A robotics hire firm lends out small development rovers to universities and company research teams. The hirers write and test self-driving software in ROS, so they need a four-wheeled rover that steers like a car, carries a computer, a lidar and a depth camera, and leaves its top free for their own load.

The units change hands every few weeks. They are knocked, loaded by strangers and repaired by the firm's own staff with hand tools. The battery must be changed without cutting or soldering, and one switch must cut all drive and computer power. Hirers reach the computer's sockets daily and bolt on gear of their own. The rovers run on dry floors and dry paving, and travel in a case that sets the outside size.

The maker is a robotics firm with a machining, sheet-metal and assembly shop, and regular suppliers of mouldings, printed parts, castings, extrusions, rubber, circuit boards and finishes.

| Target | Value |
|---|---|
| Output | 600 a year |
| Payload on top, on a stiff base of 200 x 150 mm or more | 16 kg |
| Mass without payload | 10.5 kg at most |
| Length x width x height, steering at any angle | 500 x 400 x 240 mm at most |
| Speed on the level | 1.2 m/s or more |
| Ramp with full payload | 1 in 12 |
| Turning radius at the middle of the rear axle | 0.85 m at most |
| One wheel raised 30 mm | all four tyres stay on the ground |
| Free height underneath | 25 mm or more |
| Supply | 22.4 V; 9.5 h at a mean 14 W |
| Charger | 3 A, 4.0 x 1.7 mm plug |
| Computer | 100 x 79 mm, holes 86 x 58 mm, 5 V, 10 W |
| Lidar | 79 mm across, 40 mm high, four M3 at 42 x 42 mm, 5 V, 2 W |
| Camera | 164 x 42 x 30 mm, 5 V, 2 W; aimed by hand from level to 25° down |

**Design reasoning**

**What the wheels must carry and push**

I allow 9.64 kg for the rover. With 16 kg on top that is 25.6 kg, or 252 N: about 63 N on each wheel, with the load midway between the axles. A 1 in 12 ramp takes 21 N, and rolling about 5 N more at an assumed 2%. On 125 mm wheels, two driven wheels then need 26 x 0.0625 / 2 = 0.8 N m each.

**Four tyres on an uneven floor**

A stiff frame would lift a tyre, perhaps a driven one. Springs at each wheel are the usual cure. Raising one wheel by 30 mm changes each spring's length by 7.5 mm. With 24 N on an unladen wheel, the springs must be softer than 3.2 N/mm to keep every tyre down. The payload then sinks the rover by 39 / 3.2 = 12 mm, and the free height falls from 32.7 to about 20 mm. Springs lose.

Instead, one axle rocks on a lengthwise pivot, which doesn't sink with load. Rocking the front axle would lift each steering arm's ball by about 8 mm and disturb the toe, unless all the steering rocked too. So the rear axle rocks. With 306 mm between the tyres' middles, 30 mm needs 5.6°. A dowel in an arc slot stops it at 8°.

The wheels stand well behind the pivot's housing, so half the laden weight tries to tip it: 126 N x 74 mm = 9 N m. The housing is therefore screwed to both the lower and the middle deck, 60 mm apart. A 12 mm shaft runs in two 6901 bearings. The rocker block's wings, 150 mm across and 14 mm high, stiffen the 3 mm motor plate.

**Driving the rear wheels**

One motor with a differential would have to give 1.6 N m, and would lose its push when one wheel slips. Two 36 mm planetary gearmotors, 27:1, give 1.32 N m each at 230 rpm, and each has its own encoder. They are rated at 24 V; at 22.4 V they turn at about 215 rpm, or 1.4 m/s. Each is 111 mm long, so both fit on one line with their flanges 120 mm from the centre. The wheel hub sits directly on the gearhead's 8 mm shaft. That saves an outer bearing, but puts 63 N x 33 mm = 2 N m on the gearhead.

**Steering both wheels alike**

One link to the left arm and a rod across to the right would be simpler. But the right wheel would then sit behind four ball joints and the left behind two, so their slack would differ. I use a slide: the servo moves a bent plate sideways, and an equal tie rod runs from it to each arm. The carriage of a 9 mm guide stands still and its 80 mm rail slides.

The 22 mm horn, turned 46° one way and 43° the other, moves the slide 15.4 mm each way. The arms lean inward by 16 mm over 40 mm, so the inner wheel turns 25° and the outer 21°. The inner wheel's axis meets the rear axle's line 0.77 m from the rover's centre.

With the slide centred, the servo's 1.96 N m gives 89 N at the horn, and about 3.6 N m for both kingpins on 40 mm levers. Twisting two laden tyres on the spot needs about 1 N m, taking 0.8 friction and a 10 mm mean lever. Each knuckle turns on two 688 bearings, on a kingpin held at both ends.

**Decks, load and sensors**

Three flat decks on posts leave the sides open. The 60 mm lower bay holds steering, boards and computer; its right side has no middle post, so the computer's sockets are in reach. The 100 mm upper bay holds battery, lidar and camera. The lidar would see best from the top, but would then end at 248 mm, over the limit, and take the payload's place. On 35 mm pillars its window starts at 151 mm, just above the battery hood and the level camera.

The lower deck is 2 mm 6061-T6, and the two above it are 3 mm. The lower two are waisted to 176 mm, the top one to match, because a tyre at full lock swings in to 104 mm from the centre line. On a 200 mm base, the payload bends the top deck by 78.5 N x 77 mm = 6 N m. Beside the window and its M5 holes, 57 mm of width is left. At 2 mm that would mean 6,000 / 38 = 158 MPa standing still and 316 MPa in a 2 g bump, against a yield of about 240. At 3 mm the bump gives 316 / 2.25 = 140 MPa. With the base turned crosswise the lever is 102 mm, and the bump gives 2 x 8,000 / 85.5 = 187 MPa.

The middle deck needs 3 mm as well. Its rear upper posts stand 88 mm behind the lower ones, so the bump bends it by up to 157 N x 88 mm = 13.8 N m. On the 55 mm of width left beside its window and lead slot, 2 mm would see 376 MPa; 3 mm sees 167 MPa.

**Power and leads**

Seven lithium iron phosphate cells give 22.4 V x 6 Ah = 134 Wh. Two keyed plugs connect the pack, one for load and one for charging. The load passes a latching button and lever terminals to two boards: a controller with its converters, and a motor driver behind a 15 A fuse. Two stalled motors would draw 14 A, which with the electronics and the servo can reach the pack's 15 A limit. So the controller gives a motor no more than 80% drive while its encoder stands still, and the two then take 0.8 x 0.8 x 14 = 9 A from the pack.

With the power off, free motors would let a parked rover run away down a ramp. So a relay for each motor, on the driver board, shorts it whenever the supply is under 16 V. Motors rolled at 1.4 m/s make only about 15 V, too little to hold the relays in. Lightly loaded on the level they could reach 2 m/s and make 21 V, so the controller holds them to 1.4 m/s. Braking downhill they also feed the supply, so whether the relays let go at once when the power is cut there is to be tested. If they hold, the button needs a second contact to drop them. Down a 1 in 12 ramp the laden rover pulls with 21 - 5 = 16 N, or 0.5 N m on each motor. That takes about 0.9 A and 3 V, and so a creep of 0.3 m/s. The two relays use about 0.5 W while the rover is on.

Encoder leads cross the pendulum through a gap above its pivot, where 8° moves them only about 4 mm; the brush leads have slack.

**Making 600 a year**

Flat and folded pieces are laser-cut, which needs no tools and suits the many deck holes. Posts are sawn from 20 x 20 slotted profile. Pins, hubs and sleeves are turned; knuckles, housing and rocker block are milled, because they hold bearings or pressed pins. Only the wheels are both intricate and needed 2,400 times a year. Their spoked rims are die-cast with draft on the cast walls, the tyres pressed in solid rubber and bonded on, and the caps moulded. That means three sets of tools, which bought wheels would have avoided.

Gearmotors, servo, guide, ball links, bearings, pack, sensors, computer, switch, connectors and chocks are bought.

**Building and mending**

The lower deck is built up first: slide, servo, knuckles, rods, cross plates, then the complete rear axle, boards and computer. The middle deck arrives with its sensors and upper posts on. Battery, top deck and wheels follow. To change the pack, staff remove four top-deck screws and four hood screws with their locknuts, then pull two plugs and lift out the pack with the tray it is glued into. A wheel comes off with its cap and three screws.

**Check against the brief**

- Output: the processes suit 600 a year; not costed.
- Payload: not yet shown. In plain bending a 2 g bump takes the top deck to 140 MPa, or 187 MPa with the 200 mm base turned crosswise, and the middle deck to 167 MPa, against a yield of about 240. Fatigue at the holes and at the top window's 1.5 mm corners must still be worked out.
- Mass: met, 9.64 of 10.5 kg.
- Size: met. 444 x 360 mm with wheels straight, about 464 x 378 mm at full lock, 215 mm high over the screws, within 500 x 400 x 240 mm.
- Speed: met, 1.4 m/s by calculation against 1.2.
- Ramp: met, 0.8 of 1.32 N m.
- Turning radius: met, 0.77 of 0.85 m.
- One wheel up 30 mm: met, 5.6° of 8°.
- Free height: met, 32.7 mm under the post screws against 25; the sag under load is to be tested.
- Supply: not surely met. A new pack gives 134 / 14 = 9.6 h against 9.5, with almost nothing in reserve. Computer and sensors alone can draw 14 W, and then the relays, the converters' losses and any driving shorten this. It needs larger cells, or the firm's answer on what the 14 W covers.
- Charger, computer and lidar: met; their socket and holes match.
- Camera: met, 30° down against 25°. Fully down, its rear edge rises to about 162 mm, in front of the lowest 11 mm of the lidar's window. If the lidar's beam lies there, it needs longer pillars.
- Switch: it cuts the pack's load lead; the relays' release downhill is open.
- Pack change: met, eight screws and two plugs.
- Sockets and own gear: met; the sockets face the open right side, and the top deck has M3 and M5 holes.
- Hand tools: met for screwed and plugged parts; pressed bearings and bonded tyres need spare assemblies.

The trade-offs are mine. The third millimetre on the top and middle decks costs 0.36 kg, and the top deck is still a little springy: even without its window it would sag about 3 mm if the posts gave no hold. With the base crosswise, a bump of more than about 2.5 g takes it past its yield; the firm must say what bumps to expect.

The rear wheels overhang the gearheads' bearings, whose life is to be tested; if short, each hub needs an outer bearing. The servo's only torque figure is its stall torque, and a front tyre runs 57 mm outside its kingpin, so a knock of about 63 N can force the steering back; there is no saver. One must be added between horn and slide before release. The bays are not sealed.

No brake holds the rover once the power is off: the shorted motors slow it on a ramp but let it creep away. So each rover travels with two rubber chocks for parking on a ramp, and hirers must use them. They aren't in the model yet, and the hazard stays open until the firm agrees to them or the motors get brakes.

design.py (build123d, millimetres) builds the pieces and their assembly, and ends with product, the parts list, where each made piece names the folder of its shop programs. Its other words: bodies: what moves as one, the first standing still; joins: how the copies of a body hold; joints: a tree, each at 0 in the pose drawn; holds_by: the pair that keeps a setting, or hand, or load; lifted: off the floor for this move; stops: copies that meet at the end of a range; loops: pins that close a linkage; rolls: how it runs on the floor; cables: drawn only; order: each copy with the way it comes from, and how far; show: about six seconds of the product at work; along: threaded on before the wire is fixed; carries: the load of its use; yearly: how many are made in a year; spec: the ratings, loads, sizes and flows of such a product; drives: what moves each axis; tools: tool points with their payload. Part 1 of 3:

FILE: design.py
"""Four-wheeled ROS development rover: Ackermann steering in front, two gearmotors on a pendulum axle behind."""
from math import cos, degrees, radians, sin, sqrt, tan

from build123d import *


# x runs rearward from the front axle, +y to the rover's right. Of each pair, copy 1 is the left one.
SIDES = (-1, 1)
BASE = (Align.CENTER, Align.CENTER, Align.MIN)
HANG = (Align.CENTER, Align.CENTER, Align.MAX)
UNDER, FORE, AFT = Rot(180, 0, 0), Rot(0, -90, 0), Rot(0, 90, 0)  # turn a piece's z down, forward, rearward
CLEAR = {2: 2.4, 2.5: 2.9, 3: 3.4, 4: 4.5, 5: 5.5}  # clearance holes, ISO 273 medium
SINK_M3, SINK_M4 = 6.72, 8.96  # ISO 10642 heads
PITCH = {2: 0.4, 2.5: 0.45, 3: 0.5, 4: 0.7, 5: 0.8, 10: 1.5}
RELIEF = {5: 1.85, 10: 3.15}  # behind a turned thread
LEAD_IN, EDGE = 0.5, 0.3
PRESS = 0.04  # steel pins in reamed aluminium
SEAT, DOWEL = 0.012, 0.03  # outer rings (N7) and dowels in aluminium
FLOAT = 0.1  # one seat of each pair is this much deeper, so that clamping the inner rings loads no balls
SLIP = 0.01  # journals under a clamped inner ring

# ---- Chassis
WHEELBASE, WHEEL_D, BETWEEN_TYRES, WIDTH = 318.7, 125, 265.8, 359.8
AXLE_Z = WHEEL_D / 2
GROUND_CLEARANCE, DECK_T, PAYLOAD_DECK_T, LOWER_BAY, UPPER_BAY = 39.9, 2, 3, 60, 100  # the two upper decks bear the payload's bumps
FLOOR = GROUND_CLEARANCE + DECK_T
MID_Z = FLOOR + LOWER_BAY
MID_TOP = MID_Z + PAYLOAD_DECK_T
TOP_Z = MID_TOP + UPPER_BAY
DECK_FRONT, DECK_L, DECK_HALF, WAIST_HALF = -34, 386.5, 119, 88
DECK_REAR = DECK_FRONT + DECK_L
DECK_FORE_EDGE = [(DECK_FRONT, 90), (-12, DECK_HALF), (33, DECK_HALF), (60, WAIST_HALF), (226, WAIST_HALF)]
DECK_EDGE = DECK_FORE_EDGE + [(268, DECK_HALF), (345, DECK_HALF), (DECK_REAR, 111)]
LOWER_DECK_EDGE = DECK_FORE_EDGE + [(265.5, 117)]
DECK_CORNER = 1.5
WINDOW_X, WINDOW = 151, (87, 108)
WINDOW_BLEND = 8  # the middle deck's two corners at the battery, where the payload bends it most
POST, POST_SLOT, POST_CORE, POST_TAP = 20, 6.2, 4.2, 15  # 20 x 20 profile with 6 mm slots and an M5 core
UPPER_POSTS = [(x, s * y) for x, y in ((-11.5, 98), (342, 101)) for s in SIDES]
LOWER_POSTS = [(x, s * y) for x, y in ((-24, 72), (254, 91)) for s in SIDES] + [(111.5, -77)]
WASHER_T, SPRING_WASHER_T = 1, 1.2

# Payload holes of both upper decks: pairs about the centre line, then single ones
EAR_SCREW = (257, 21)  # in the middle deck this pair is countersunk, and holds the pendulum housing
PAIRS_M5 = [(-24, 72), (25, 99.5), (66, 77), (111.5, 77), (161.5, 77), (254, 91), (277, 109), (311.5, 109), (311.5, 44), (335.5, 49)]
SINGLES_M5 = [(-24, 0), (-8.5, 0)]
PAIRS_M3 = [(0.5, 35), (31, 24.5), (35.5, 28.5), (38, 19.5), (44, 35), (46, 48), (70, 35), (79, 14), (102.5, 24), (205, 28), (209, 54),
            (214, 29), (215, 21), (228, 35.5), (233, 70), (235, 21), (236.5, 29), EAR_SCREW, (275, 20), (311.5, 102), (346.5, 12)]
SINGLES_M3 = [(-2, 0), (54, 0), (94, 0), (100, 35), (92, -40), (126.5, -60), (164.5, -60), (203, 0), (207.5, 14.5), (221, 14.5), (207.5, -4),
              (219, -4), (237, 38.5), (247, 41.5), (247, 65.5), (225, 59), (235, 79), (247, -73), (263.5, 0), (293, 65.5), (293, 41.5),
              (321, 79), (322.5, 38.5), (321, 21), (322.5, -19)]
CABLE_HOLES = [(69.5, 0, 22), (234.5, 0, 22), (277, 0, 12), (303, -4, 22)]
TOP_HOLES = [(260, -56, 22), (284, -54, 12), (284, 54, 12), (276, -86, 16)]
LEAD_SLOT, DECK_SLOT = (187, -70.5), (28, 13)
REAR_SLOTS = [(307, s * 87.5) for s in SIDES]
LOWER_SPARE_M5, LOWER_SPARE_M3 = [(-24, 0), (66, 77), (161.5, -77)], [(150, -72), (160, -68), (172, -70), (150, 84), (170, 84)]

# ---- Wheels: z runs outward from the tyre's inner face
TYRE_W, TYRE_SHOULDER, TYRE_CROWN, TYRE_BEAD_R, TYRE_BEAD = 40.5, 5, 0.6, 45.5, 1.5
TREAD_DEEP, TREAD_GROOVE, TREAD_FLOOR, TREAD_DRAFT, TREAD_RIB, TREAD_BLOCKS = 1.3, 1.7, 1.1, 22, 5.4, 40
# Grooves, as corners along and across the tread: two chevrons on the outer shoulder to one hook and one notch on the inner
CHEVRON, HOOK, NOTCH = [(-1.5, 6.6), (4.4, 13), (-3, 13.3)], [(7, -15), (2.5, -8.4), (-7, -6.6)], [(1, -15), (0, -13), (-1.5, -11.6)]
TREAD = [(0.7, CHEVRON, 1.7), (1.7, CHEVRON, 1.7), (1, HOOK, 6), (0.7, NOTCH, 3)]  # block, corners, radius
SIDEWALL_R, SIDEWALL_STEP, SIDEWALL_MARKS, MARK_L, MARK_W, MARK_DEEP = 55.5, 0.3, 48, 4.4, 0.5, 0.2
RIM_R, RIM_BARREL_WALL, RIM_DRAFT, CORE_DRAFT, WINDOW_DRAFT = 48.5, 1.5, 1, 2, 1.6
RIM_EDGE_Z, RIM_CROWN_Z, SPOKE_BACK, SPOKES = 40.7, 44.4, 24, 5
RIM_DOME = (RIM_R ** 2 + (RIM_CROWN_Z - RIM_EDGE_Z) ** 2) / (2 * (RIM_CROWN_Z - RIM_EDGE_Z))
WINDOW_R, OVAL_R, OVAL_AXES, FORK_R, FORK_ANGLE = 45.8, 35.5, (16.5, 13), 31, 19
STEM_SLOT_R, STEM_SLOT, STEM_CORE = 24, (9, 1.6), (12, 7)
BOSS_R, BOSS_Z, WEB_Z, WEB_T, WEB_HOLE = 16.2, 10, 25, 4, 11
CAP_D, CAP_WALL, CAP_PROUD = 32, 1.4, 0.6
PRY_NOTCH, SLIT_DRAFT = (4, 2), 3
CAP_FINGERS, CAP_SLIT, CAP_BARB, CAP_BARB_Z, BARB_LEAD, BARB_BACK = 8, (2.6, 11.5), 0.5, 2.5, 19, 35  # on with about 30 N, off with 50
CAP_TOP = (WIDTH - BETWEEN_TYRES) / 2
HUB_D, HUB_L, HUB_PCD, HUB_SCREWS, HUB_TAP, HUB_PLAY = 25, 33, 19, 3, 8, 0.05
HUB_HOLES = [(HUB_PCD / 2 * cos(radians(a)), HUB_PCD / 2 * sin(radians(a))) for a in range(60, 360, 360 // HUB_SCREWS)]
HUB_Z = WEB_Z - HUB_L
SET_SCREWS_Z = (4, 11)
PHASES = {(0, -1): 45, (0, 1): 56, (WHEELBASE, -1): 1, (WHEELBASE, 1): 36}

# ---- Bearings: bore, outside, width, inner ring's outside
B686, B688, B6901 = (6, 13, 5, 8.2), (8, 16, 5, 10.6), (12, 24, 6, 15.8)

# ---- Front axle
KINGPIN_Y, KNUCKLE, KNUCKLE_REACH, KNUCKLE_WAIST = 96, 25, 27, 13.5
KNUCKLE_Z = AXLE_Z - KNUCKLE / 2
KINGPIN_COLLAR, KINGPIN_TAP, CLAMP_GAP = 10.5, 10, 0.6
STUB_D, STUB_IN, STUB_COLLAR, STUB_THREAD = 8, 16, (12, 1), 8
STUB_OUT = BETWEEN_TYRES / 2 + HUB_Z - KINGPIN_Y - KNUCKLE_REACH
ARM_T, ARM_END, ARM_SCREWS, ARM_TAP = 3, (40, -16), [(s * 8, 18) for s in SIDES], 7  # the arm leans in for Ackermann steering
PILLAR_AF, SHORT_PILLAR, PILLAR, LIDAR_PILLAR, PILLAR_STUD = 5, 18, 20, 35, 6
FRONT_PILLARS, BACK_PILLARS = [(-4, s * 69) for s in SIDES], [(5, s * 64) for s in SIDES]
CROSS_FRONT, CROSS_REAR, LOWER_CROSS_T, UPPER_CROSS_T = -12, 12, 2, 3
LOWER_CROSS_Z = FLOOR + SHORT_PILLAR
UPPER_CROSS_Z = LOWER_CROSS_Z + LOWER_CROSS_T + PILLAR

# ---- Steering: the carriage of a size 9 miniature guide stands still, and its rail slides
GUIDE_X, GUIDE_Z, GUIDE_PLATE, GUIDE_T = 4, 57.5, (58, 24), 5
CARRIAGE_H, CARRIAGE_HOLES, RAIL_L, RAIL_W, RAIL_H, RAIL_PITCH = 10, (10, 15), 80, 9, 6.5, 20
RAIL_X = GUIDE_X + GUIDE_T + CARRIAGE_H
RAIL_SCREWS_Y = [s * 1.5 * RAIL_PITCH for s in SIDES]
CORNER_Y, CORNER_W, CORNER_FOOT, CORNER_H, CORNER_T, CORNER_HOLE_X, CORNER_HOLE_Z = 20.5, 15, 18.5, 17.5, 4, -11, 10.5
SHEET_T, BEND_R = 3, 1.5  # bent steel: the motors' brackets, and slider and servo bracket, which are tapped M3
SLIDER_TOP, SLIDER_HALF, SLIDER_BALL = KNUCKLE_Z, 36, (36, 20)
BALL_W, LINK_REACH = 7, 18
TIE_Z = KNUCKLE_Z + BALL_W / 2
SERVO_X, SERVO_Y, SERVO_Z = 68.5, -38, 55.5  # the ears' underside, and the output axis
SERVO_CASE, SERVO_AXIS, SERVO_UP, SERVO_DOWN, SERVO_EAR_T, SERVO_SPLINE_TOP = (40.4, 20), 10.1, 10, 26.7, 2.5, 15.4  # standard servo
SERVO_MID = SERVO_AXIS - SERVO_CASE[0] / 2
SERVO_HOLES = [(SERVO_MID + a * 49.5 / 2, b * 5) for a in SIDES for b in SIDES]
SERVO_FEET = [(x, SERVO_MID + s * 49.5 / 2) for x in (11, 23) for s in SIDES]
HORN_R, HORN_T, HORN_FACE, LINK_L = 22, 3, 17, 50
STEER = (-46, 43)  # the horn's turn for a turning radius of 770 to either side
HORN_X = SERVO_X - HORN_FACE
LINK_X, LINK_Z = HORN_X - BALL_W / 2, SERVO_Z + HORN_R

# ---- Rear axle: the lower deck ends at the rear posts, and the motor plate rocks behind it
PIVOT_Z, ROCK = 64, 8
HOUSING_REAR, HOUSING_L, HOUSING_BLOCK, HOUSING_NOSE, BLOCK_W, BLOCK_TOP, HOUSING_WAIST = 264, 38, 20, 36, 50, 86, 21
HOUSING_SCREWS = [(x, s * y) for x, y in ((-32, 12), (-8, 19)) for s in SIDES]
LEAD_WAY, EAR_TAP, INSIDE_R = 24, 8, 7  # two ears reach the middle deck, so that both decks bear the axle's moment; the encoder leads pass between them
ROCKER_FRONT, ROCKER_L, BLOCK_TAP = 268, 26, 9
WING_HALF, WING_H = 75, 14  # the rocker block's wings are the axle's beam
ROCKER_SCREWS = [(x, s * (WING_HALF - 11)) for x in (6, 20) for s in SIDES]
STOP_R, STOP_D, STOP_L, STOP_IN, STOP_SLOT = 18.5, 8, 24, 16, (8.4, 5)  # a dowel in an arc slot ends the travel
SHAFT_COLLAR, SHAFT_THREAD, CLAMP_RING_L = 15.5, 16, 6
MOTOR_PLATE_T, MOTOR_PLATE_REAR, MOTOR_FACE, MOTOR_DROP = 3, 350, 120, 22
MOTOR_FLOOR = AXLE_Z - MOTOR_DROP
MOTOR_D, GEARHEAD_L, CAN_L, ENCODER_L = 36, 34, 57, 20
MOTOR_BOSS, MOTOR_PCD, MOTOR_SHAFT, SHAFT_FLAT = 22, 28, 8, 3  # flange and flatted shaft of a 36 mm planetary gearhead
MOTOR_HOLES = [(MOTOR_PCD / 2 * cos(radians(a)), MOTOR_PCD / 2 * sin(radians(a))) for a in range(45, 360, 90)]
BRACKET_W, BRACKET_FOOT, BRACKET_NUTS, CLINCH_HOLE = 42, 30, [(s * 16, y) for y in (-10, -24) for s in SIDES], 4.2

# ---- Battery
BATTERY_X, BATTERY, HOOD_T, HOOD_SPAN = 266, (146, 152, 42), 1.5, 176
HOOD_WINDOW, HOOD_ARCH, HOOD_FEET = (128, 130), (102, 27), [(x, s * 83.5) for x in (-59.5, 64.5) for s in SIDES]
GROMMET_Y, GROMMET_Z, GROMMET_HOLE = -56, (10, 29), 8
CASE_T, CASE_PLAY, FOAM_T, FOAM_GAP, END_GAP = 1, 0.7, 3, 2, 0.5  # the hood squeezes the foam by a third, and stands on its feet alone
CASE_L, CASE_W = (size - 2 * (HOOD_T + CASE_PLAY) for size in BATTERY[:2])
TRAY_H = BATTERY[2] - HOOD_T - FOAM_GAP - CASE_T
CELL_D, CELL_L = 32.4, 70.5  # 32700 cells
GROMMET_D, GROMMET_WAY = 12, 17  # tray and lid leave the plugs a way, and the grommets as the hood comes down
PACK_SOCKET_X, PACK_SOCKET_H, PLUG_NOSE, PLUG_GRIP = -CELL_D - 2.6, 8, 7, 9  # the pack's two keyed sockets, in line with the grommets

# ---- Sensors
CAMERA_FRONT, CAMERA_Z, CAMERA = -18, 134, (42, 164, 30)
LENSES_Y, LENS_D = (37.5, -12.5, -37.5), 13
HINGE_X, HINGE_Z, HINGE_BARREL, HINGE_W, LEAF_W, LEAF_T, HINGE_FOOT_T, TILT = -13, 110, 8, 76, 48, 2.5, 3, (-30, 10)
HINGE_SCREWS = [(x, s * 31.5) for x in (-4.5, 6) for s in SIDES]
CAMERA_SCREWS = [(3, s * 14) for s in SIDES]
LIDAR_X, LIDAR_D, LIDAR_BASE, LIDAR_H = 72, 79, 11, 40
LIDAR_HOLES = [(a * 21, b * 21) for a in SIDES for b in SIDES]
ADAPTER, ADAPTER_HOLES = (72, -50), [(a * 7, b * 9) for a in SIDES for b in SIDES]

# ---- Electrics
PACK_VOLTS = 22.4
BOARD_T, BOARD_HOLE, BOARD_CORNER = 1.6, 3.2, 3
CONTROLLER_AT, CONTROLLER, CONTROLLER_HOLES = (151, -28.5), (77, 76), [(a * 34.5, b * 34) for a in SIDES for b in SIDES]
CONTROLLER_Z = FLOOR + SHORT_PILLAR
CONTROLLER_TOP = CONTROLLER_Z + BOARD_T
PIN_PITCH, PIN_HOLE = 2.54, 1
# The two modules' pin rows, each from pin 1: ground, 3.3 V, then four logic lines
DISPLAY_PINS = [(-24.4, -1.7 + k * PIN_PITCH) for k in range(6)]
RECEIVER_PINS = [(-14.5 + k * PIN_PITCH, -25.5) for k in range(6)]
DRIVER_AT, DRIVER, DRIVER_HOLES, DRIVER_SPACER = (172, 52), (80, 58), [(a * 36, b * 25) for a in SIDES for b in SIDES], 4
DRIVER_Z = FLOOR + DRIVER_SPACER
SHELF_Z, SHELF_PILLARS = FLOOR + PILLAR, [(69, 38), (69, 72), (213, 17), (236, 83)]
SHELF_EDGE = [(64, 11), (218, 11), (218, 28), (241, 28), (241, 89.5), (64, 89.5)]
SHELF_WINDOW_X, SHELF_WINDOW = 195, (36, 52)  # over the driver's sockets and fuse, which a hand reaches from the open right side
COMPUTER_AT, COMPUTER, COMPUTER_STANDOFF = (124, 52.5), (100, 79), 6  # its sockets face the open right side
COMPUTER_HOLES = [(x, y) for x in (-46, 40) for y in (-22.5, 35.5)]  # 86 x 58, as on the module's carrier
COMPUTER_MOUNTS = [(COMPUTER_AT[0] - x, COMPUTER_AT[1] - y) for x, y in COMPUTER_HOLES]
COMPUTER_Z = SHELF_Z + COMPUTER_STANDOFF
TERMINAL_AT, TERMINAL_EARS, TERMINAL_WAYS, TERMINAL_INPUTS = (222, -51), [(s * 22.5, -16) for s in SIDES], 10, (-11, 11)
TERMINAL_H, TERMINAL_PITCH, TERMINAL_EAR_T = 15, 4.8, 6
BUTTON_AT, BUTTON_D, SOCKET_AT, SOCKET_D = (277.5, -89.5), 22, (277.5, 89.5), 12
PLUG_AT, CHARGE_PLUG_AT, XT60, XT30 = (250, -44, 72), (236, 24, 98), (15.5, 8, 24), (10.2, 5.2, 20)  # mated pairs
# Sockets, in their boards' coordinates
ENCODER_SOCKETS_Y, RIBBON_SOCKETS, SERVO_SOCKETS = [-17.7 + 13.5 * k for k in range(4)], [(19, 22.5), (19, 32.5)], [(33.3, -14.6 - 3.7 * k) for k in range(3)]
USB_SOCKET_Y, OUTLET_Y, OUTLET_PEG_X, SUPPLY_SOCKET_X, INLET_PITCH = 8.5, -6.5, 33.9, 22, 5.08
MOTOR_SOCKETS, DRIVER_RIBBON, DRIVER_INLET = [(12, s * 8.5) for s in SIDES], (20, -20.5), (34, 0)


def both(points):
    """The points and their mirror images about the centre line."""
    return [(x, s * y) for x, y in points for s in SIDES]


def about(origin, points):
    return [(origin[0] + x, origin[1] + y) for x, y in points]


def outward(side):
    """Turns a piece's z toward that side of the rover."""
    return Rot(-90 * side, 0, 0)


def holes(points, d):
    """A sketch of round holes."""
    with BuildSketch() as sketch:
        with Locations(*points):
            Circle(d / 2)
    return sketch.sketch


def plate(edge, corner):
    """A sketch of a plate with rounded corners."""
    with BuildSketch() as sketch:
        Polygon(*edge, align=None)
        fillet(sketch.vertices(), corner)
    return sketch.sketch


def mirrored(half):
    return [(x, -y) for x, y in half] + half[::-1]


def folded(path, t, radius):
    """The section of a sheet that follows a centre line with square bends."""
    line = [Vector(*p) for p in path]
    ways = [(b - a).normalized() for a, b in zip(line, line[1:])]
    across = [Vector(-w.Y, w.X) * (t / 2) for w in ways]
    shifts = [across[0], *(a + b for a, b in zip(across, across[1:])), across[-1]]
    with BuildSketch() as sketch:
        Polygon(*[p - s for p, s in zip(line, shifts)], *[p + s for p, s in zip(line, shifts)][::-1], align=None)
        for p, s, a, b in zip(line[1:], shifts[1:], ways, ways[1:]):
            inner = s if a.cross(b).Z > 0 else -s
            fillet(sketch.vertices().sort_by_distance(p + inner)[0], radius)
            fillet(sketch.vertices().sort_by_distance(p - inner)[0], radius + t)
    return sketch.sketch


def turned(*outline):
    """A half section in the XZ plane, from (radius, z) corners, to revolve about z."""
    with BuildSketch(Plane.XZ) as sketch:
        Polygon(*outline, align=None)
    return sketch.sketch


def bore(d, depth, lead=LEAD_IN):
    """The room of a bore with its lead-in, going down from z = 0."""
    with BuildPart() as room:
        revolve(turned((0, -depth), (d / 2, -depth), (d / 2, -lead), (d / 2 + lead, 0), (0, 0)), Axis.Z)
    return room.part


# ================================================================ Frame

def payload_deck(rear_corner=DECK_CORNER):
    """The outline, window and holes that the two upper decks share."""
    with BuildSketch() as window:
        with Locations((WINDOW_X, 0)):
            Rectangle(*WINDOW)
        fillet(window.vertices().group_by(Axis.X)[0], DECK_CORNER)
        fillet(window.vertices().group_by(Axis.X)[-1], rear_corner)
    with BuildSketch() as deck:
        add(plate(mirrored(DECK_EDGE), DECK_CORNER))
        add(window.sketch, mode=Mode.SUBTRACT)
        add(holes(UPPER_POSTS + both(PAIRS_M5) + SINGLES_M5, CLEAR[5]), mode=Mode.SUBTRACT)
        add(holes(both(PAIRS_M3) + SINGLES_M3, 3), mode=Mode.SUBTRACT)
        add(holes(HINGE_SCREWS + about((LIDAR_X, 0), LIDAR_HOLES), CLEAR[3]), mode=Mode.SUBTRACT)
        add(holes(both(about(ADAPTER, ADAPTER_HOLES)), CLEAR[2]), mode=Mode.SUBTRACT)
        for x, y, d in CABLE_HOLES:
            add(holes([(x, y)], d), mode=Mode.SUBTRACT)
    return deck.sketch


def make_top_deck():
    with BuildPart() as deck:
        with BuildSketch():
            add(payload_deck())
            for x, y, d in TOP_HOLES:
                add(holes([(x, y)], d), mode=Mode.SUBTRACT)
        extrude(amount=PAYLOAD_DECK_T)
    return deck.part


def make_middle_deck():
    with BuildPart() as deck:
        with BuildSketch():
            add(payload_deck(WINDOW_BLEND))
            with Locations(LEAD_SLOT, *REAR_SLOTS):
                SlotOverall(*DECK_SLOT, mode=Mode.SUBTRACT)
            add(holes(about((BATTERY_X, 0), HOOD_FEET), CLEAR[4]), mode=Mode.SUBTRACT)
            add(holes([BUTTON_AT], BUTTON_D + 0.3), mode=Mode.SUBTRACT)
            add(holes([SOCKET_AT], SOCKET_D + 0.3), mode=Mode.SUBTRACT)
        extrude(amount=PAYLOAD_DECK_T)
        with Locations(*[(x, y, PAYLOAD_DECK_T) for x, y in both([EAR_SCREW])]):
            CounterSinkHole(CLEAR[3] / 2, SINK_M3 / 2, counter_sink_angle=90)
    return deck.part


def make_lower_deck():
    m3 = (FRONT_PILLARS + BACK_PILLARS + SHELF_PILLARS + LOWER_SPARE_M3 + about(CONTROLLER_AT, CONTROLLER_HOLES) + about(DRIVER_AT, DRIVER_HOLES)
          + about((SERVO_X, SERVO_Y), SERVO_FEET) + about(TERMINAL_AT, TERMINAL_EARS))
    with BuildPart() as deck:
        with BuildSketch():
            add(plate(mirrored(LOWER_DECK_EDGE), DECK_CORNER))
            add(holes(LOWER_POSTS + both([(0, KINGPIN_Y)]) + LOWER_SPARE_M5, CLEAR[5]), mode=Mode.SUBTRACT)
            add(holes(about((HOUSING_REAR, 0), HOUSING_SCREWS) + both([(GUIDE_X + CORNER_HOLE_X, CORNER_Y)]), CLEAR[4]), mode=Mode.SUBTRACT)
            add(holes(m3, CLEAR[3]), mode=Mode.SUBTRACT)
        extrude(amount=DECK_T)
    return deck.part


def post_section():
    face, lip, floor, wide, web = POST / 2, POST / 2 - 1.8, 3.9, 5.5, 1.1
    half = [(face + 1, POST_SLOT / 2), (lip, POST_SLOT / 2), (lip, wide), (wide + web, wide), (floor, floor - web)]
    with BuildSketch() as section:
        RectangleRounded(POST, POST, 1.5)
        with PolarLocations(0, 4):
            Polygon(*mirrored(half)[::-1], align=None, mode=Mode.SUBTRACT)
        Circle(POST_CORE / 2, mode=Mode.SUBTRACT)
    return section.sketch


def make_post(length):
    with BuildPart() as post:
        extrude(post_section(), amount=length)
        with Locations(Pos(0, 0, length), UNDER):
            Cylinder(5 / 2, POST_TAP, align=HANG, mode=Mode.SUBTRACT)  # M5
    return post.part


def make_upper_post():
    return make_post(UPPER_BAY)


def make_lower_post():
    return make_post(LOWER_BAY)


def make_shelf():
    with BuildPart() as shelf:
        with BuildSketch():
            add(plate(SHELF_EDGE, 3))
            add(holes(SHELF_PILLARS, CLEAR[3]), mode=Mode.SUBTRACT)
            add(holes(COMPUTER_MOUNTS, CLINCH_HOLE), mode=Mode.SUBTRACT)
            with Locations((SHELF_WINDOW_X, DRIVER_AT[1])):
                RectangleRounded(*SHELF_WINDOW, 3, mode=Mode.SUBTRACT)
                with Locations((SHELF_WINDOW[0] / 2 + 14, 0)), GridLocations(12, 20, 2, 2):
                    Circle(3 / 2, mode=Mode.SUBTRACT)
        extrude(amount=DECK_T)
    return shelf.part


# ================================================================ Wheels

def barrel_r(z):
    """The rim's outside, on which the tyre is bonded."""
    return RIM_R - (RIM_EDGE_Z - z) * tan(radians(RIM_DRAFT))


def face_z(r):
    """The height of the rim's domed face."""
    return RIM_CROWN_Z - RIM_DOME + sqrt(RIM_DOME ** 2 - r ** 2)


def make_tyre():
    r, mid = WHEEL_D / 2, TYRE_W / 2
    with BuildPart() as tyre:
        with BuildSketch(Plane.XZ) as section:
            with BuildLine():
                Polyline((r - TYRE_CROWN * 2, TYRE_W - 1), (SIDEWALL_R, TYRE_W - SIDEWALL_STEP), (SIDEWALL_R - SIDEWALL_STEP, TYRE_W), (barrel_r(TYRE_W), TYRE_W),
                         (barrel_r(TYRE_BEAD), TYRE_BEAD), (TYRE_BEAD_R, TYRE_BEAD), (TYRE_BEAD_R, 0), (r - TYRE_CROWN * 2, 0))
                Spline((r - TYRE_CROWN * 2, 0), (r, mid), (r - TYRE_CROWN * 2, TYRE_W - 1))
            make_face()
            fillet(section.vertices().group_by(Axis.X)[-1], TYRE_SHOULDER)
            with Locations(*[(r, mid + s * TREAD_RIB / 2) for s in SIDES]):
                Rectangle(2 * TREAD_DEEP, TREAD_GROOVE, mode=Mode.SUBTRACT)
        revolve(axis=Axis.Z)
        with BuildPart(mode=Mode.PRIVATE) as grooves:
            floor = Plane(origin=(r - TREAD_DEEP - TYRE_CROWN, 0, mid), x_dir=(0, 1, 0), z_dir=(1, 0, 0))
            for block, corners, bend in TREAD:
                with BuildSketch(Rot(0, 0, block * 360 / TREAD_BLOCKS) * floor.location):
                    with BuildLine(mode=Mode.PRIVATE) as path:
                        FilletPolyline(*corners, radius=bend)
                    SlotArc(path.wire(), TREAD_FLOOR)
                extrude(amount=TREAD_DEEP + TYRE_CROWN + 0.2, taper=-TREAD_DRAFT)
        with PolarLocations(0, TREAD_BLOCKS // 2):
            add(grooves.part, mode=Mode.SUBTRACT)
        with BuildSketch(Plane.XY.offset(TYRE_W)), PolarLocations((RIM_R + SIDEWALL_R) / 2, SIDEWALL_MARKS):  # fine curved marks round the sidewall
            with BuildLine(mode=Mode.PRIVATE) as mark:
                SagittaArc((-MARK_L / 2, 0), (MARK_L / 2, 0), MARK_W)
            SlotArc(mark.edge(), MARK_W)
        extrude(amount=-MARK_DEEP, mode=Mode.SUBTRACT)
    return tyre.part


def oval_window(inset):
    with BuildSketch() as window:
        with Locations((OVAL_R, 0)):
            Ellipse(OVAL_AXES[0] - inset, OVAL_AXES[1] - inset)
        with Locations(Rot(0, 0, 180)):
            Circle(WINDOW_R - inset, mode=Mode.INTERSECT)
        fillet(window.vertices().filter_by(lambda v: abs(v.Y) > 1), 1.8 - inset)
    return window.sketch


def fork_window(inset):
    way = Vector(WINDOW_R * cos(radians(FORK_ANGLE)) - FORK_R, WINDOW_R * sin(radians(FORK_ANGLE)))
    apex = Vector(FORK_R + inset * way.length / way.Y, 0)
    with BuildSketch() as window:
        Polygon(apex, apex + Vector(way.X, -way.Y) * 2, apex + way * 2, align=None)
        with Locations(Rot(0, 0, 180)):
            Circle(WINDOW_R - inset, mode=Mode.INTERSECT)
        fillet(window.vertices(), 1.4 - inset)
    return window.sketch


CAP_SEAT = WEB_Z + WEB_T
CAP_GROOVE_Z, CAP_GROOVE_W, CAP_GROOVE_DEEP, CAP_LEAD_IN = CAP_SEAT + 0.7, 2.5, 0.6, 0.8
HUB_SOCKET = [(HUB_D / 2 + LEAD_IN, BOSS_Z), (HUB_D / 2, BOSS_Z + LEAD_IN), (HUB_D / 2, WEB_Z), (WEB_HOLE / 2, WEB_Z)]
CAP_SOCKET = [(WEB_HOLE / 2, CAP_SEAT), (CAP_D / 2, CAP_SEAT), (CAP_D / 2, CAP_GROOVE_Z), (CAP_D / 2 + CAP_GROOVE_DEEP, CAP_GROOVE_Z),
              (CAP_D / 2 + CAP_GROOVE_DEEP, CAP_GROOVE_Z + CAP_GROOVE_W), (CAP_D / 2, CAP_GROOVE_Z + CAP_GROOVE_W),
              (CAP_D / 2, face_z(CAP_D / 2) - CAP_LEAD_IN), (CAP_D / 2 + CAP_LEAD_IN, face_z(CAP_D / 2 + CAP_LEAD_IN))]


def rim_body(centre, stock=0.0):
    """Barrel, boss and five forked spokes round the centre's corners; stock stands on the face."""
    draft, core, lean = (tan(radians(angle)) for angle in (RIM_DRAFT, CORE_DRAFT, WINDOW_DRAFT))
    inner = barrel_r(TYRE_BEAD) - RIM_BARREL_WALL
    top = RIM_CROWN_Z + 0.6
    with BuildPart() as rim:
        with BuildSketch(Plane.XZ):
            with BuildLine():
                edge = (RIM_R - stock * draft, RIM_EDGE_Z + stock)
                Polyline((RIM_R, RIM_EDGE_Z), (barrel_r(TYRE_BEAD), TYRE_BEAD), (inner, TYRE_BEAD), (inner - (SPOKE_BACK - TYRE_BEAD) * core, SPOKE_BACK),
                         (BOSS_R, SPOKE_BACK), (BOSS_R - (SPOKE_BACK - BOSS_Z) * core, BOSS_Z), *centre)
                ThreePointArc(centre[-1], (FORK_R, face_z(FORK_R) + stock), edge)
                if stock:
                    Line(edge, (RIM_R, RIM_EDGE_Z))
            make_face()
        revolve(axis=Axis.Z)
        with BuildPart(mode=Mode.PRIVATE) as openings:
            low = SPOKE_BACK - 1
            for window, turn in ((fork_window, 0), (oval_window, 180 / SPOKES)):
                loft([Pos(0, 0, z) * Rot(0, 0, turn) * window((top - z) * lean) for z in (low, top)], ruled=True)
            with BuildSketch(Plane.XY.offset(top)), Locations((STEM_SLOT_R, 0)):
                SlotOverall(*STEM_SLOT)
            extrude(amount=-2.2, taper=4)
            with BuildSketch(Plane.XY.offset(SPOKE_BACK)), Locations((STEM_SLOT_R, 0)):
                SlotOverall(*STEM_CORE)
            extrude(amount=RIM_EDGE_Z - SPOKE_BACK - 1.5, taper=2.5)  # each stem is cored from behind
        with PolarLocations(0, SPOKES, 180 / SPOKES):
            add(openings.part, mode=Mode.SUBTRACT)
    return rim.part


def make_rim():
    with BuildPart() as rim:
        add(rim_body(HUB_SOCKET + CAP_SOCKET))
        with Locations(*HUB_HOLES):
            Hole(CLEAR[3] / 2)
    return rim.part


CAP_R, CAP_H, CAP_EDGE = CAP_D / 2 - 0.05, CAP_TOP - CAP_SEAT, face_z(CAP_D / 2) - CAP_SEAT + CAP_PROUD


def cap_outside():
    """The cap as if solid: the barb's lead-in and sloping back, the skirt and the dome."""
    crest, edge = CAP_R + CAP_BARB, (CAP_R - 0.15, CAP_EDGE)
    with BuildPart() as outside:
        with BuildSketch(Plane.XZ):
            with BuildLine():
                Polyline((0, CAP_H), (0, 0), (crest - CAP_BARB_Z * tan(radians(BARB_LEAD)), 0), (crest, CAP_BARB_Z), (CAP_R, CAP_BARB_Z + CAP_BARB / tan(radians(BARB_BACK))), edge)
                TangentArc((0, CAP_H), edge, tangent=(1, 0))
            make_face()
        revolve(axis=Axis.Z)
    return outside.part


def cap_slits():
    """Slits part the skirt into fingers; one runs on through the dome's edge, as a notch for a blade."""
    (width, high), (notch, deep), draft = CAP_SLIT, PRY_NOTCH, tan(radians(SLIT_DRAFT))
    with BuildPart() as slits:
        with BuildSketch(Plane.YZ.offset(CAP_R - deep)) as section:
            Polygon(*[(s * (width / 2 + (high - z) * draft), z) for s, z in ((-1, 0), (1, 0), (1, high), (-1, high))], align=None)
            fillet(section.vertices().group_by(Axis.Y)[-1], 1)
        slit = extrude(amount=2 * deep, mode=Mode.PRIVATE)
        with PolarLocations(0, CAP_FINGERS):
            add(slit)
        for z, wider in ((0, CAP_H * draft), (CAP_H, 0)):
            with BuildSketch(Plane.XY.offset(z)), Locations((CAP_R, 0)):
                RectangleRounded(2 * (deep + wider), notch + 2 * wider, 0.5 + wider)
        loft(ruled=True)
    return slits.part


def make_cap():
    corner = (CAP_R - CAP_WALL - 0.3, CAP_EDGE - CAP_WALL + 0.3)
    with BuildPart() as cap:
        add(cap_outside())
        with BuildSketch(Plane.XZ) as hollow:
            with BuildLine():
                Polyline((0, CAP_H - CAP_WALL), (0, 0), (CAP_R - CAP_WALL, 0), corner)
                TangentArc((0, CAP_H - CAP_WALL), corner, tangent=(1, 0))
            make_face()
            fillet(hollow.vertices().sort_by_distance(corner)[0], CAP_WALL / 2)
        revolve(axis=Axis.Z, mode=Mode.SUBTRACT)
        add(cap_slits(), mode=Mode.SUBTRACT)
    return cap.part


def hub_blank():
    r = (HUB_D - HUB_PLAY) / 2
    with BuildPart() as hub:
        Cylinder(r, HUB_L, align=BASE)
        chamfer(hub.edges().filter_by(GeomType.CIRCLE), LEAD_IN)
        with Locations((0, 0, HUB_L)), Locations(*HUB_HOLES):
            Hole(3 / 2, HUB_TAP)  # M3
    return hub.part


def make_front_hub():
    with BuildPart() as hub:
        add(hub_blank())
        Hole(WEB_HOLE / 2)
        add(UNDER * bore(B686[1] - SEAT, B686[2], EDGE), mode=Mode.SUBTRACT)
        add(Pos(0, 0, HUB_L) * bore(B686[1] - SEAT, B686[2] + FLOAT, EDGE), mode=Mode.SUBTRACT)
    return hub.part


def make_rear_hub():
    with BuildPart() as hub:
        add(hub_blank())
        with Locations(UNDER):
            add(bore(MOTOR_SHAFT, HUB_L), mode=Mode.SUBTRACT)
        with Locations(*[Pos(0, 0, z) * AFT for z in SET_SCREWS_Z]):
            Cylinder(4 / 2, HUB_D, align=BASE, mode=Mode.SUBTRACT)  # M4
    return hub.part


# ================================================================ Front axle and steering

def knuckle_outline():
    with BuildSketch() as outline:
        Circle(KNUCKLE / 2)
        Rectangle(KNUCKLE, KNUCKLE_REACH, align=(Align.CENTER, Align.MIN))
        fillet(outline.vertices().group_by(Axis.Y)[-1], 1)
    return outline.sketch


def make_knuckle():
    with BuildPart() as knuckle:
        extrude(knuckle_outline(), amount=KNUCKLE / 2, both=True)
        Hole(KNUCKLE_WAIST / 2)
        add(Pos(0, 0, KNUCKLE / 2) * bore(B688[1] - SEAT, B688[2], EDGE), mode=Mode.SUBTRACT)
        add(Pos(0, 0, -KNUCKLE / 2) * UNDER * bore(B688[1] - SEAT, B688[2] + FLOAT, EDGE), mode=Mode.SUBTRACT)
        with Locations(Pos(0, KNUCKLE_REACH, 0) * outward(1)):
            add(bore(STUB_D, KNUCKLE_REACH), mode=Mode.SUBTRACT)
        with Locations(*[(x, y, -KNUCKLE / 2) for x, y in ARM_SCREWS]):
            Cylinder(3 / 2, ARM_TAP, align=BASE, mode=Mode.SUBTRACT)  # M3
    return knuckle.part


def make_steering_arm():
    with BuildPart() as arm:
        with BuildSketch() as outline:
            with Locations((0, KNUCKLE_REACH / 2 - KNUCKLE / 4 - 2)):
                RectangleRounded(KNUCKLE, KNUCKLE_REACH + KNUCKLE / 2 - 4, 5)
            SlotCenterPoint((ARM_END[0] / 2, ARM_END[1] / 2), ARM_END, 10)
            add(holes([(0, 0)], KNUCKLE_WAIST) + holes(ARM_SCREWS, CLEAR[3]) + holes([ARM_END], 3), mode=Mode.SUBTRACT)
        extrude(amount=ARM_T / 2, both=True)
    return arm.part


KINGPIN_FOOT, KINGPIN_L = KNUCKLE_Z - FLOOR, UPPER_CROSS_Z - FLOOR - CLAMP_GAP


def kingpin_outline():
    r, c = (B688[0] - SLIP) / 2, KINGPIN_COLLAR / 2
    return [(c, 0), (c, KINGPIN_FOOT), (r, KINGPIN_FOOT), (r, KINGPIN_L - LEAD_IN), (r - LEAD_IN, KINGPIN_L)]


def make_kingpin():
    with BuildPart() as pin:
        revolve(turned((0, 0), *kingpin_outline(), (0, KINGPIN_L)), Axis.Z)
        with Locations(Pos(0, 0, KINGPIN_L), UNDER):
            Cylinder(5 / 2, KINGPIN_TAP, align=HANG, mode=Mode.SUBTRACT)  # M5
    return pin.part


def thread_end(d, start, length):
    """A relief and a thread with its chamfer, as (radius, z) corners."""
    root, relief = d / 2 - 0.7 * PITCH[d], RELIEF[d]
    return [(root, start), (root, start + relief), (d / 2, start + relief), (d / 2, start + length - d / 2 + root), (root, start + length)]


STUB_SHOULDER = STUB_OUT + HUB_L - 1.5


def stub_outline():
    r, j, (collar, thick) = (STUB_D + PRESS) / 2, (B686[0] - SLIP) / 2, STUB_COLLAR
    return [(r - LEAD_IN, -STUB_IN), (r, LEAD_IN - STUB_IN), (r, 0), (collar / 2, 0), (collar / 2, thick), (STUB_D / 2, thick), (STUB_D / 2, STUB_OUT),
            (j, STUB_OUT), (j, STUB_SHOULDER - 0.3), (j - 0.3, STUB_SHOULDER), *thread_end(5, STUB_SHOULDER, STUB_THREAD + 1.5)]


def make_stub_axle():
    with BuildPart() as axle:
        revolve(turned((0, -STUB_IN), *stub_outline(), (0, stub_outline()[-1][1])), Axis.Z)
    return axle.part


# Sleeves between inner rings: bore, outside, length
HUB_SLEEVE = (B686[0] + 0.1, 8, HUB_L - 2 * B686[2])
KINGPIN_SLEEVE = (B688[0] + 0.1, KINGPIN_COLLAR, KNUCKLE - 2 * B688[2])
KINGPIN_SPACER = (B688[0] + 0.1, KINGPIN_COLLAR, UPPER_CROSS_Z - KNUCKLE_Z - KNUCKLE)
PENDULUM_SLEEVE = (B6901[0] + 0.1, SHAFT_COLLAR, HOUSING_L - 2 * B6901[2])
CLAMP_RING = (B6901[0] + 0.1, SHAFT_COLLAR, CLAMP_RING_L)  # centred on the journal, it bears on the inner ring alone


def make_ring(bore_d, outside, length):
    with BuildPart() as ring:
        Cylinder(outside / 2, length, align=BASE)
        Hole(bore_d / 2)
    return ring.part


def make_sleeve(bore_d, outside, length):
    with BuildPart() as sleeve:
        Cylinder(outside / 2, length, align=BASE)
        with Locations(Pos(0, 0, length), UNDER):
            add(bore(bore_d, length, EDGE), mode=Mode.SUBTRACT)
    return sleeve.part


def make_hub_sleeve():
    return make_sleeve(*HUB_SLEEVE)


def make_kingpin_sleeve():
    return make_sleeve(*KINGPIN_SLEEVE)


def make_kingpin_spacer():
    return make_sleeve(*KINGPIN_SPACER)


def make_pendulum_sleeve():
    return make_sleeve(*PENDULUM_SLEEVE)


def make_clamp_ring():
    return make_sleeve(*CLAMP_RING)


def make_lower_cross_plate():
    guide = GUIDE_PLATE[0] / 2 + 1
    edge = [(CROSS_FRONT, 75), (CROSS_REAR - 2, 75), (CROSS_REAR - 2, guide), (GUIDE_X - 1, guide)]
    with BuildPart() as cross:
        with BuildSketch():
            add(plate(mirrored(edge)[::-1], 0.7))
            add(holes(FRONT_PILLARS + BACK_PILLARS + both([(0, 48), (-3, 57)]), CLEAR[3]), mode=Mode.SUBTRACT)
        extrude(amount=LOWER_CROSS_T)
    return cross.part


def make_upper_cross_plate():
    with BuildPart() as cross:
        with BuildSketch():
            RectangleRounded(CROSS_REAR - CROSS_FRONT, 2 * (KINGPIN_Y + 9), 6)
            add(holes(both([(0, KINGPIN_Y)]), CLEAR[5]) + holes(FRONT_PILLARS, CLEAR[3]), mode=Mode.SUBTRACT)
        extrude(amount=UPPER_CROSS_T)
    return cross.part


GUIDE_SINKS = [(a * CARRIAGE_HOLES[0] / 2, b * CARRIAGE_HOLES[1] / 2) for a in SIDES for b in SIDES]
GUIDE_TAPS = [(s * CORNER_Y, FLOOR + CORNER_HOLE_Z - GUIDE_Z) for s in SIDES]


def make_guide_plate():
    with BuildPart() as guide:
        with BuildSketch():
            RectangleRounded(*GUIDE_PLATE, 3)
            add(holes(GUIDE_TAPS, 4), mode=Mode.SUBTRACT)  # M4
        extrude(amount=-GUIDE_T)
        with Locations(*GUIDE_SINKS):
            CounterSinkHole(CLEAR[3] / 2, SINK_M3 / 2, counter_sink_angle=90)
    return guide.part


def make_steering_slider():
    """A foot on the rail's back, a deck for both tie rods, and a tab for the servo link"""
    t, tab_y, tab_w = SHEET_T, SERVO_Y + LINK_L, 16
    mid, rear = SLIDER_TOP - t / 2, HORN_X + t
    with BuildPart() as slider:
        path = [(RAIL_X + t / 2, GUIDE_Z + RAIL_W / 2), (RAIL_X + t / 2, mid), (HORN_X + t / 2, mid), (HORN_X + t / 2, LINK_Z + 5)]
        extrude(Plane.XZ * folded(path, t, BEND_R), amount=SLIDER_HALF, both=True)
        with BuildSketch():
            edge = [(RAIL_X, -SLIDER_HALF), (RAIL_X + 8, -SLIDER_HALF), (SLIDER_BALL[0] + 6, -SLIDER_BALL[1] - 4), (SLIDER_BALL[0] + 6, tab_y - tab_w / 2),
                    (rear, tab_y - tab_w / 2), (rear, tab_y + tab_w / 2), (HORN_X - 5, tab_y + tab_w / 2), (SLIDER_BALL[0] + 6, SLIDER_BALL[1] + 4),
                    (RAIL_X + 8, SLIDER_HALF), (RAIL_X, SLIDER_HALF)]
            Polygon(*edge, align=None)
        extrude(amount=MID_Z, mode=Mode.INTERSECT)
        fillet(slider.edges().filter_by(Axis.X).group_by(Axis.Z)[-1], 4)
        with Locations(*[(x, y, mid) for x, y in both([SLIDER_BALL])], Pos(HORN_X + t / 2, tab_y, LINK_Z) * AFT, *[Pos(RAIL_X + t / 2, y, GUIDE_Z) * AFT for y in RAIL_SCREWS_Y]):
            Cylinder(3 / 2, t, mode=Mode.SUBTRACT)  # M3
    return slider.part


SERVO_BRACKET_L, SERVO_BRACKET_H, SERVO_BRACKET_HALF = 29, 24, 29.5

def make_servo_bracket():
    """Two tabs take the servo's ears; the outer side is folded up and pierced."""
    t, r, near, far = SHEET_T, BEND_R, SERVO_MID + SERVO_BRACKET_HALF, SERVO_MID - SERVO_BRACKET_HALF
    wall, relief = far - t - r - 1, t + r + 1
    with BuildPart() as bracket:
        extrude(Plane.XZ.offset(-near) * folded([(t / 2, SERVO_BRACKET_H), (t / 2, t / 2), (SERVO_BRACKET_L, t / 2)], t, r), amount=near - far, dir=(0, -1, 0))
        with Locations((0, SERVO_MID, 0)):
            Box(2 * relief, SERVO_CASE[0] + 1, SERVO_BRACKET_H, align=BASE, mode=Mode.SUBTRACT)
        extrude(Plane.YZ.offset(relief + 1) * folded([(far, t / 2), (wall + t / 2, t / 2), (wall + t / 2, SERVO_BRACKET_H)], t, r), amount=SERVO_BRACKET_L - relief - 1, dir=(1, 0, 0))
        with Locations(*[Pos(x, wall + t / 2, z) * outward(1) for x in (12, 23) for z in (12, 19)]):
            Cylinder(4 / 2, t, mode=Mode.SUBTRACT)
        with Locations(*[(x, y, t / 2) for x, y in SERVO_FEET], *[Pos(t / 2, y, SERVO_Z - FLOOR + z) * AFT for y, z in SERVO_HOLES]):
            Cylinder(3 / 2, t, mode=Mode.SUBTRACT)  # M3
    return bracket.part


# ================================================================ Pendulum and rear drive

def block_section(*half, hollow):
    """An end face about the pivot, from its right half in the rover's y and z; the mill leaves its radius in the hollow corner."""
    corners = [(y, z - PIVOT_Z) for y, z in half]
    with BuildSketch() as face:
        Polygon(*corners, *[(-y, z) for y, z in corners[::-1]], align=None)
        for k, (y, z) in enumerate(corners):
            fillet([face.vertices().sort_by_distance((s * y, z))[0] for s in SIDES], INSIDE_R if k == hollow else 1)
    return face.sketch


def housing_face():
    return block_section((BLOCK_W / 2, FLOOR), (BLOCK_W / 2, MID_Z), (LEAD_WAY / 2, MID_Z), (LEAD_WAY / 2, BLOCK_TOP), hollow=3)


def rocker_face():
    wing = MOTOR_FLOOR + WING_H
    return block_section((WING_HALF, MOTOR_FLOOR), (WING_HALF, wing), (BLOCK_W / 2, wing), (BLOCK_W / 2, BLOCK_TOP), hollow=2)


EAR_TAPS = about((-HOUSING_REAR, 0), both([EAR_SCREW]))
STOP_SWEEP = ROCK - degrees((STOP_SLOT[0] - STOP_D) / 2 / STOP_R)


def nose_face():
    with BuildSketch() as face:
        Circle(HOUSING_NOSE / 2)
        Rectangle(HOUSING_NOSE, PIVOT_Z - FLOOR, align=(Align.CENTER, Align.MAX))
    return face.sketch


def stop_slot():
    with BuildSketch() as slot:
        with BuildLine(mode=Mode.PRIVATE) as path:
            CenterArc((0, 0), STOP_R, -STOP_SWEEP, 2 * STOP_SWEEP)
        SlotArc(path.edge(), STOP_SLOT[0])
    return slot.sketch


def make_pendulum_housing():
    with BuildPart() as housing:
        extrude(Plane.YZ * housing_face(), amount=-HOUSING_BLOCK)
        extrude(Plane.YZ * nose_face(), amount=-HOUSING_L)
        with Locations(AFT):
            Hole(HOUSING_WAIST / 2)
        add(AFT * bore(B6901[1] - SEAT, B6901[2]), mode=Mode.SUBTRACT)
        add(Pos(-HOUSING_L, 0, 0) * FORE * bore(B6901[1] - SEAT, B6901[2] + FLOAT), mode=Mode.SUBTRACT)
        extrude(Plane.YZ * stop_slot(), amount=-STOP_SLOT[1], mode=Mode.SUBTRACT)
        with Locations(*[(x, y, FLOOR - PIVOT_Z) for x, y in HOUSING_SCREWS]):
            Cylinder(4 / 2, BLOCK_TAP, align=BASE, mode=Mode.SUBTRACT)  # M4
        with Locations(*[(x, y, MID_Z - PIVOT_Z) for x, y in EAR_TAPS]):
            Hole(3 / 2, EAR_TAP)  # M3
    return housing.part


def make_rocker_block():
    with BuildPart() as block:
        extrude(Plane.YZ * rocker_face(), amount=ROCKER_L)
        with Locations(FORE):
            add(bore(B6901[0], ROCKER_L), mode=Mode.SUBTRACT)
        with Locations(Pos(0, STOP_R, 0) * FORE):
            add(bore(STOP_D - DOWEL, ROCKER_L, EDGE), mode=Mode.SUBTRACT)
        with Locations(*[(x, y, MOTOR_FLOOR - PIVOT_Z) for x, y in ROCKER_SCREWS]):
            Cylinder(4 / 2, BLOCK_TAP, align=BASE, mode=Mode.SUBTRACT)  # M4
    return block.part


SHAFT_GAP = ROCKER_FRONT - HOUSING_REAR
SHAFT_SHOULDER = SHAFT_GAP + HOUSING_L + CLAMP_RING_L / 2


def shaft_outline():
    """z runs forward from the rocker block's face."""
    r, j, c = (B6901[0] + PRESS) / 2, (B6901[0] - SLIP) / 2, SHAFT_COLLAR / 2
    return [(r - LEAD_IN, 1 - ROCKER_L), (r, 1 - ROCKER_L + LEAD_IN), (r, 0), (c, 0), (c, SHAFT_GAP), (j, SHAFT_GAP), (j, SHAFT_SHOULDER - LEAD_IN),
            (j - LEAD_IN, SHAFT_SHOULDER), *thread_end(10, SHAFT_SHOULDER, SHAFT_THREAD)]


def make_pendulum_shaft():
    outline = shaft_outline()
    with BuildPart() as shaft:
        revolve(turned((0, outline[0][1]), *outline, (0, outline[-1][1])), Axis.Z)
    return shaft.part


BRACKET_SCREWS = [(WHEELBASE + s * x, s * (MOTOR_FACE + y)) for s in SIDES for x, y in BRACKET_NUTS]


def make_motor_plate():
    half = MOTOR_FACE + SHEET_T
    edge = [(ROCKER_FRONT, half - 10), (ROCKER_FRONT + 10, half), (MOTOR_PLATE_REAR - 7, half), (MOTOR_PLATE_REAR, half - 7)]
    with BuildPart() as motor_plate:
        with BuildSketch():
            add(plate(mirrored(edge), DECK_CORNER))
            add(holes(about((ROCKER_FRONT, 0), ROCKER_SCREWS) + both([(335.5, 49)]), CLEAR[4]), mode=Mode.SUBTRACT)
            add(holes(BRACKET_SCREWS, CLEAR[3]), mode=Mode.SUBTRACT)
        extrude(amount=-MOTOR_PLATE_T)
    return motor_plate.part


def make_motor_bracket():
    """About the middle of the gearhead's face, with y outward; its round top ends level with the gearhead, clear of the middle deck at full rock."""
    t, foot, crown = SHEET_T, -MOTOR_DROP, (MOTOR_D - BRACKET_W) / 2
    with BuildPart() as bracket:
        extrude(Plane.YZ * folded([(-BRACKET_FOOT, foot + t / 2), (t / 2, foot + t / 2), (t / 2, crown)], t, BEND_R), amount=BRACKET_W / 2, both=True)
        fillet(bracket.edges().filter_by(Axis.Z).group_by(Axis.Y)[0], 3)
        with BuildSketch(Plane.XZ), Locations((0, crown)):
            Circle(BRACKET_W / 2)
            Rectangle(BRACKET_W, BRACKET_W / 2, align=(Align.CENTER, Align.MIN), mode=Mode.INTERSECT)
        extrude(amount=-t)
        extrude(Plane.XZ * (holes([(0, 0)], MOTOR_BOSS + 0.2) + holes(MOTOR_HOLES, 3.2)), amount=-t, mode=Mode.SUBTRACT)
        extrude(Plane.XY.offset(foot) * holes(BRACKET_NUTS, CLINCH_HOLE), amount=t, mode=Mode.SUBTRACT)
    return bracket.part


# ================================================================ Battery case

def make_battery_hood():
    (length, width, high), t = BATTERY, HOOD_T
    top, side, end, bend = high - t / 2, (width - t) / 2, (length - t) / 2, 2 * t
    with BuildPart() as hood:
        across = [(-HOOD_SPAN / 2, t / 2), (-side, t / 2), (-side, top), (side, top), (side, t / 2), (HOOD_SPAN / 2, t / 2)]
        extrude(Plane.YZ * folded(across, t, t), amount=length / 2, both=True)
        with Locations(*[(s * length / 2, 0, high) for s in SIDES]):
            Box(2 * bend, width, bend, align=HANG, mode=Mode.SUBTRACT)  # corner reliefs
        extrude(Plane.XZ * folded([(-end, END_GAP), (-end, top), (end, top), (end, END_GAP)], t, t), amount=width / 2 - bend, both=True)
        with Locations(*[(s * end, 0, END_GAP) for s in SIDES]):
            Box(t, width - 2 * t - 1, high - bend - END_GAP, align=BASE)  # the ends close the corners
        fillet(hood.edges().filter_by(Axis.Z).filter_by(lambda e: abs(e.center().Y) > HOOD_SPAN / 2 - 0.1), 3)
        with BuildSketch(Plane.XZ):
            RectangleRounded(HOOD_ARCH[0], 2 * HOOD_ARCH[1], 6)
        extrude(amount=HOOD_SPAN, both=True, mode=Mode.SUBTRACT)
        with BuildSketch(Plane.XY.offset(high)):
            RectangleRounded(*HOOD_WINDOW, 8)
        extrude(amount=-t, mode=Mode.SUBTRACT)
        extrude(holes(HOOD_FEET, CLEAR[4]), amount=t, mode=Mode.SUBTRACT)
        extrude(Plane.YZ.offset(-length / 2) * holes([(GROMMET_Y, z) for z in GROMMET_Z], GROMMET_HOLE), amount=t, mode=Mode.SUBTRACT)
    return hood.part


def make_battery_tray():
    """Four walls round the cells; the front one stops short of the sockets."""
    t, side, end, bend = CASE_T, (CASE_W - CASE_T) / 2, (CASE_L - CASE_T) / 2, 2 * CASE_T + 0.5
    with BuildPart() as tray:
        extrude(Plane.YZ * folded([(-side, TRAY_H), (-side, t / 2), (side, t / 2), (side, TRAY_H)], t, t), amount=CASE_L / 2, both=True)
        with Locations(*[(s * CASE_L / 2, 0, 0) for s in SIDES]):
            Box(2 * 2 * t, CASE_W, bend, align=BASE, mode=Mode.SUBTRACT)  # corner reliefs
        extrude(Plane.XZ * folded([(-end, TRAY_H), (-end, t / 2), (end, t / 2), (end, TRAY_H)], t, t), amount=CASE_W / 2 - bend, both=True)
        with Locations((-CASE_L / 2, GROMMET_Y + GROMMET_WAY / 2, 0)):
            Box(2 * 2 * t, CASE_W / 2 + GROMMET_Y + GROMMET_WAY / 2 - bend, TRAY_H, align=(Align.CENTER, Align.MAX, Align.MIN), mode=Mode.SUBTRACT)
    return tray.part


def make_battery_lid():
    with BuildPart() as lid:
        with BuildSketch():
            RectangleRounded(CASE_L, CASE_W, 2)
            with Locations((-CASE_L / 2, GROMMET_Y)):
                RectangleRounded(5, GROMMET_WAY, 1, mode=Mode.SUBTRACT)
        extrude(amount=CASE_T)
    return lid.part


def make_battery_foam():
    with BuildPart() as foam:
        with BuildSketch():
            RectangleRounded(CASE_L - 2, CASE_W - 2, 2)
            RectangleRounded(*HOOD_WINDOW, 8, mode=Mode.SUBTRACT)
        extrude(amount=FOAM_T)
    return foam.part


# ================================================================ Circuit boards, bare

def bare_board(size, mounts):
    with BuildPart() as board:
        with BuildSketch():
            RectangleRounded(*size, BOARD_CORNER)
            add(holes(mounts, BOARD_HOLE), mode=Mode.SUBTRACT)
        extrude(amount=BOARD_T)
    return board.part


def make_controller_board():
    with BuildPart() as board:
        add(bare_board(CONTROLLER, CONTROLLER_HOLES))
        extrude(holes(DISPLAY_PINS + RECEIVER_PINS, PIN_HOLE) + holes([(OUTLET_PEG_X, OUTLET_Y)], 3), amount=BOARD_T, mode=Mode.SUBTRACT)
    return board.part


def make_driver_board():
    return bare_board(DRIVER, DRIVER_HOLES)


# ================================================================ Bought units

def make_gearhead():
    with BuildPart() as head:
        Cylinder(MOTOR_D / 2, GEARHEAD_L, align=HANG)
        chamfer(head.edges().filter_by(GeomType.CIRCLE), 0.7)
        with BuildSketch(Plane.XY.offset(-8), Plane.XY.offset(4 - GEARHEAD_L)):  # front cover, ring gear and motor flange meet
            Circle(MOTOR_D / 2)
            Circle(MOTOR_D / 2 - 0.4, mode=Mode.SUBTRACT)
        extrude(amount=0.5, mode=Mode.SUBTRACT)
        Cylinder(MOTOR_BOSS / 2, 2.5, align=BASE)
        with Locations(*MOTOR_HOLES):
            Hole(3 / 2, 7)
        Hole(MOTOR_SHAFT / 2 + 0.05, 12)
    return head.part


def make_drive_motor():
    with BuildPart() as motor:
        with Locations((0, 0, -GEARHEAD_L)):
            Cylinder(MOTOR_D / 2, CAN_L, align=HANG)
        chamfer(motor.edges().filter_by(GeomType.CIRCLE), 0.5)
        with Locations((-MOTOR_D / 2, 0, 7 - GEARHEAD_L - CAN_L)):
            Box(5, 10, 6)  # the brush leads' outlet
    return motor.part


def make_encoder():
    with BuildPart() as encoder:
        with Locations((0, 0, -GEARHEAD_L - CAN_L)):
            Cylinder(MOTOR_D / 2 + 1, 3, align=HANG)  # the cover's lip
            Cylinder(MOTOR_D / 2, ENCODER_L, align=HANG)
        fillet(encoder.edges().group_by(Axis.Z)[0], 2)
        with Locations((-8, 0, -GEARHEAD_L - CAN_L - ENCODER_L)):
            Box(5, 12, 2, align=HANG)  # keyed four-way plug
    return encoder.part


def make_output_shaft():
    with BuildPart() as shaft:
        with Locations((0, 0, -12)):
            Cylinder((MOTOR_SHAFT - 0.02) / 2, 32, align=BASE)
        chamfer(shaft.edges().group_by(Axis.Z)[-1], LEAD_IN)
        with Locations((SHAFT_FLAT + MOTOR_SHAFT / 2, 0, 5)):
            Box(MOTOR_SHAFT, MOTOR_SHAFT, 15, align=BASE, mode=Mode.SUBTRACT)
    return shaft.part


def make_servo_case():
    with BuildPart() as case:
        with BuildSketch(Plane.XY.offset(-SERVO_DOWN)), Locations((SERVO_MID, 0)):
            RectangleRounded(*SERVO_CASE, 1)
        extrude(amount=SERVO_DOWN + SERVO_UP)
        with BuildSketch():
            with Locations((SERVO_MID, 0)):
                RectangleRounded(54.5, SERVO_CASE[1], 1.6)
            add(holes(SERVO_HOLES, CLEAR[3]), mode=Mode.SUBTRACT)
        extrude(amount=SERVO_EAR_T)
        extrude(Plane.XY.offset(SERVO_UP) * (holes([(0, 0)], 13) + holes([(-8, 0)], 10)), amount=1.6)
        with Locations((0, 0, SERVO_UP + 1.6)):
            Hole(3, 4)
        with Locations((SERVO_AXIS, 0, 4 - SERVO_DOWN)):
            Box(4, 6, 4)  # the lead's sleeve
    return case.part


def spline(d):
    """The 25 teeth of a standard servo's output."""
    with BuildSketch() as teeth:
        Polygon(*[((d / 2 - 0.25 * (k % 2)) * cos(radians(k * 7.2)), (d / 2 - 0.25 * (k % 2)) * sin(radians(k * 7.2))) for k in range(50)], align=None)
    return teeth.sketch
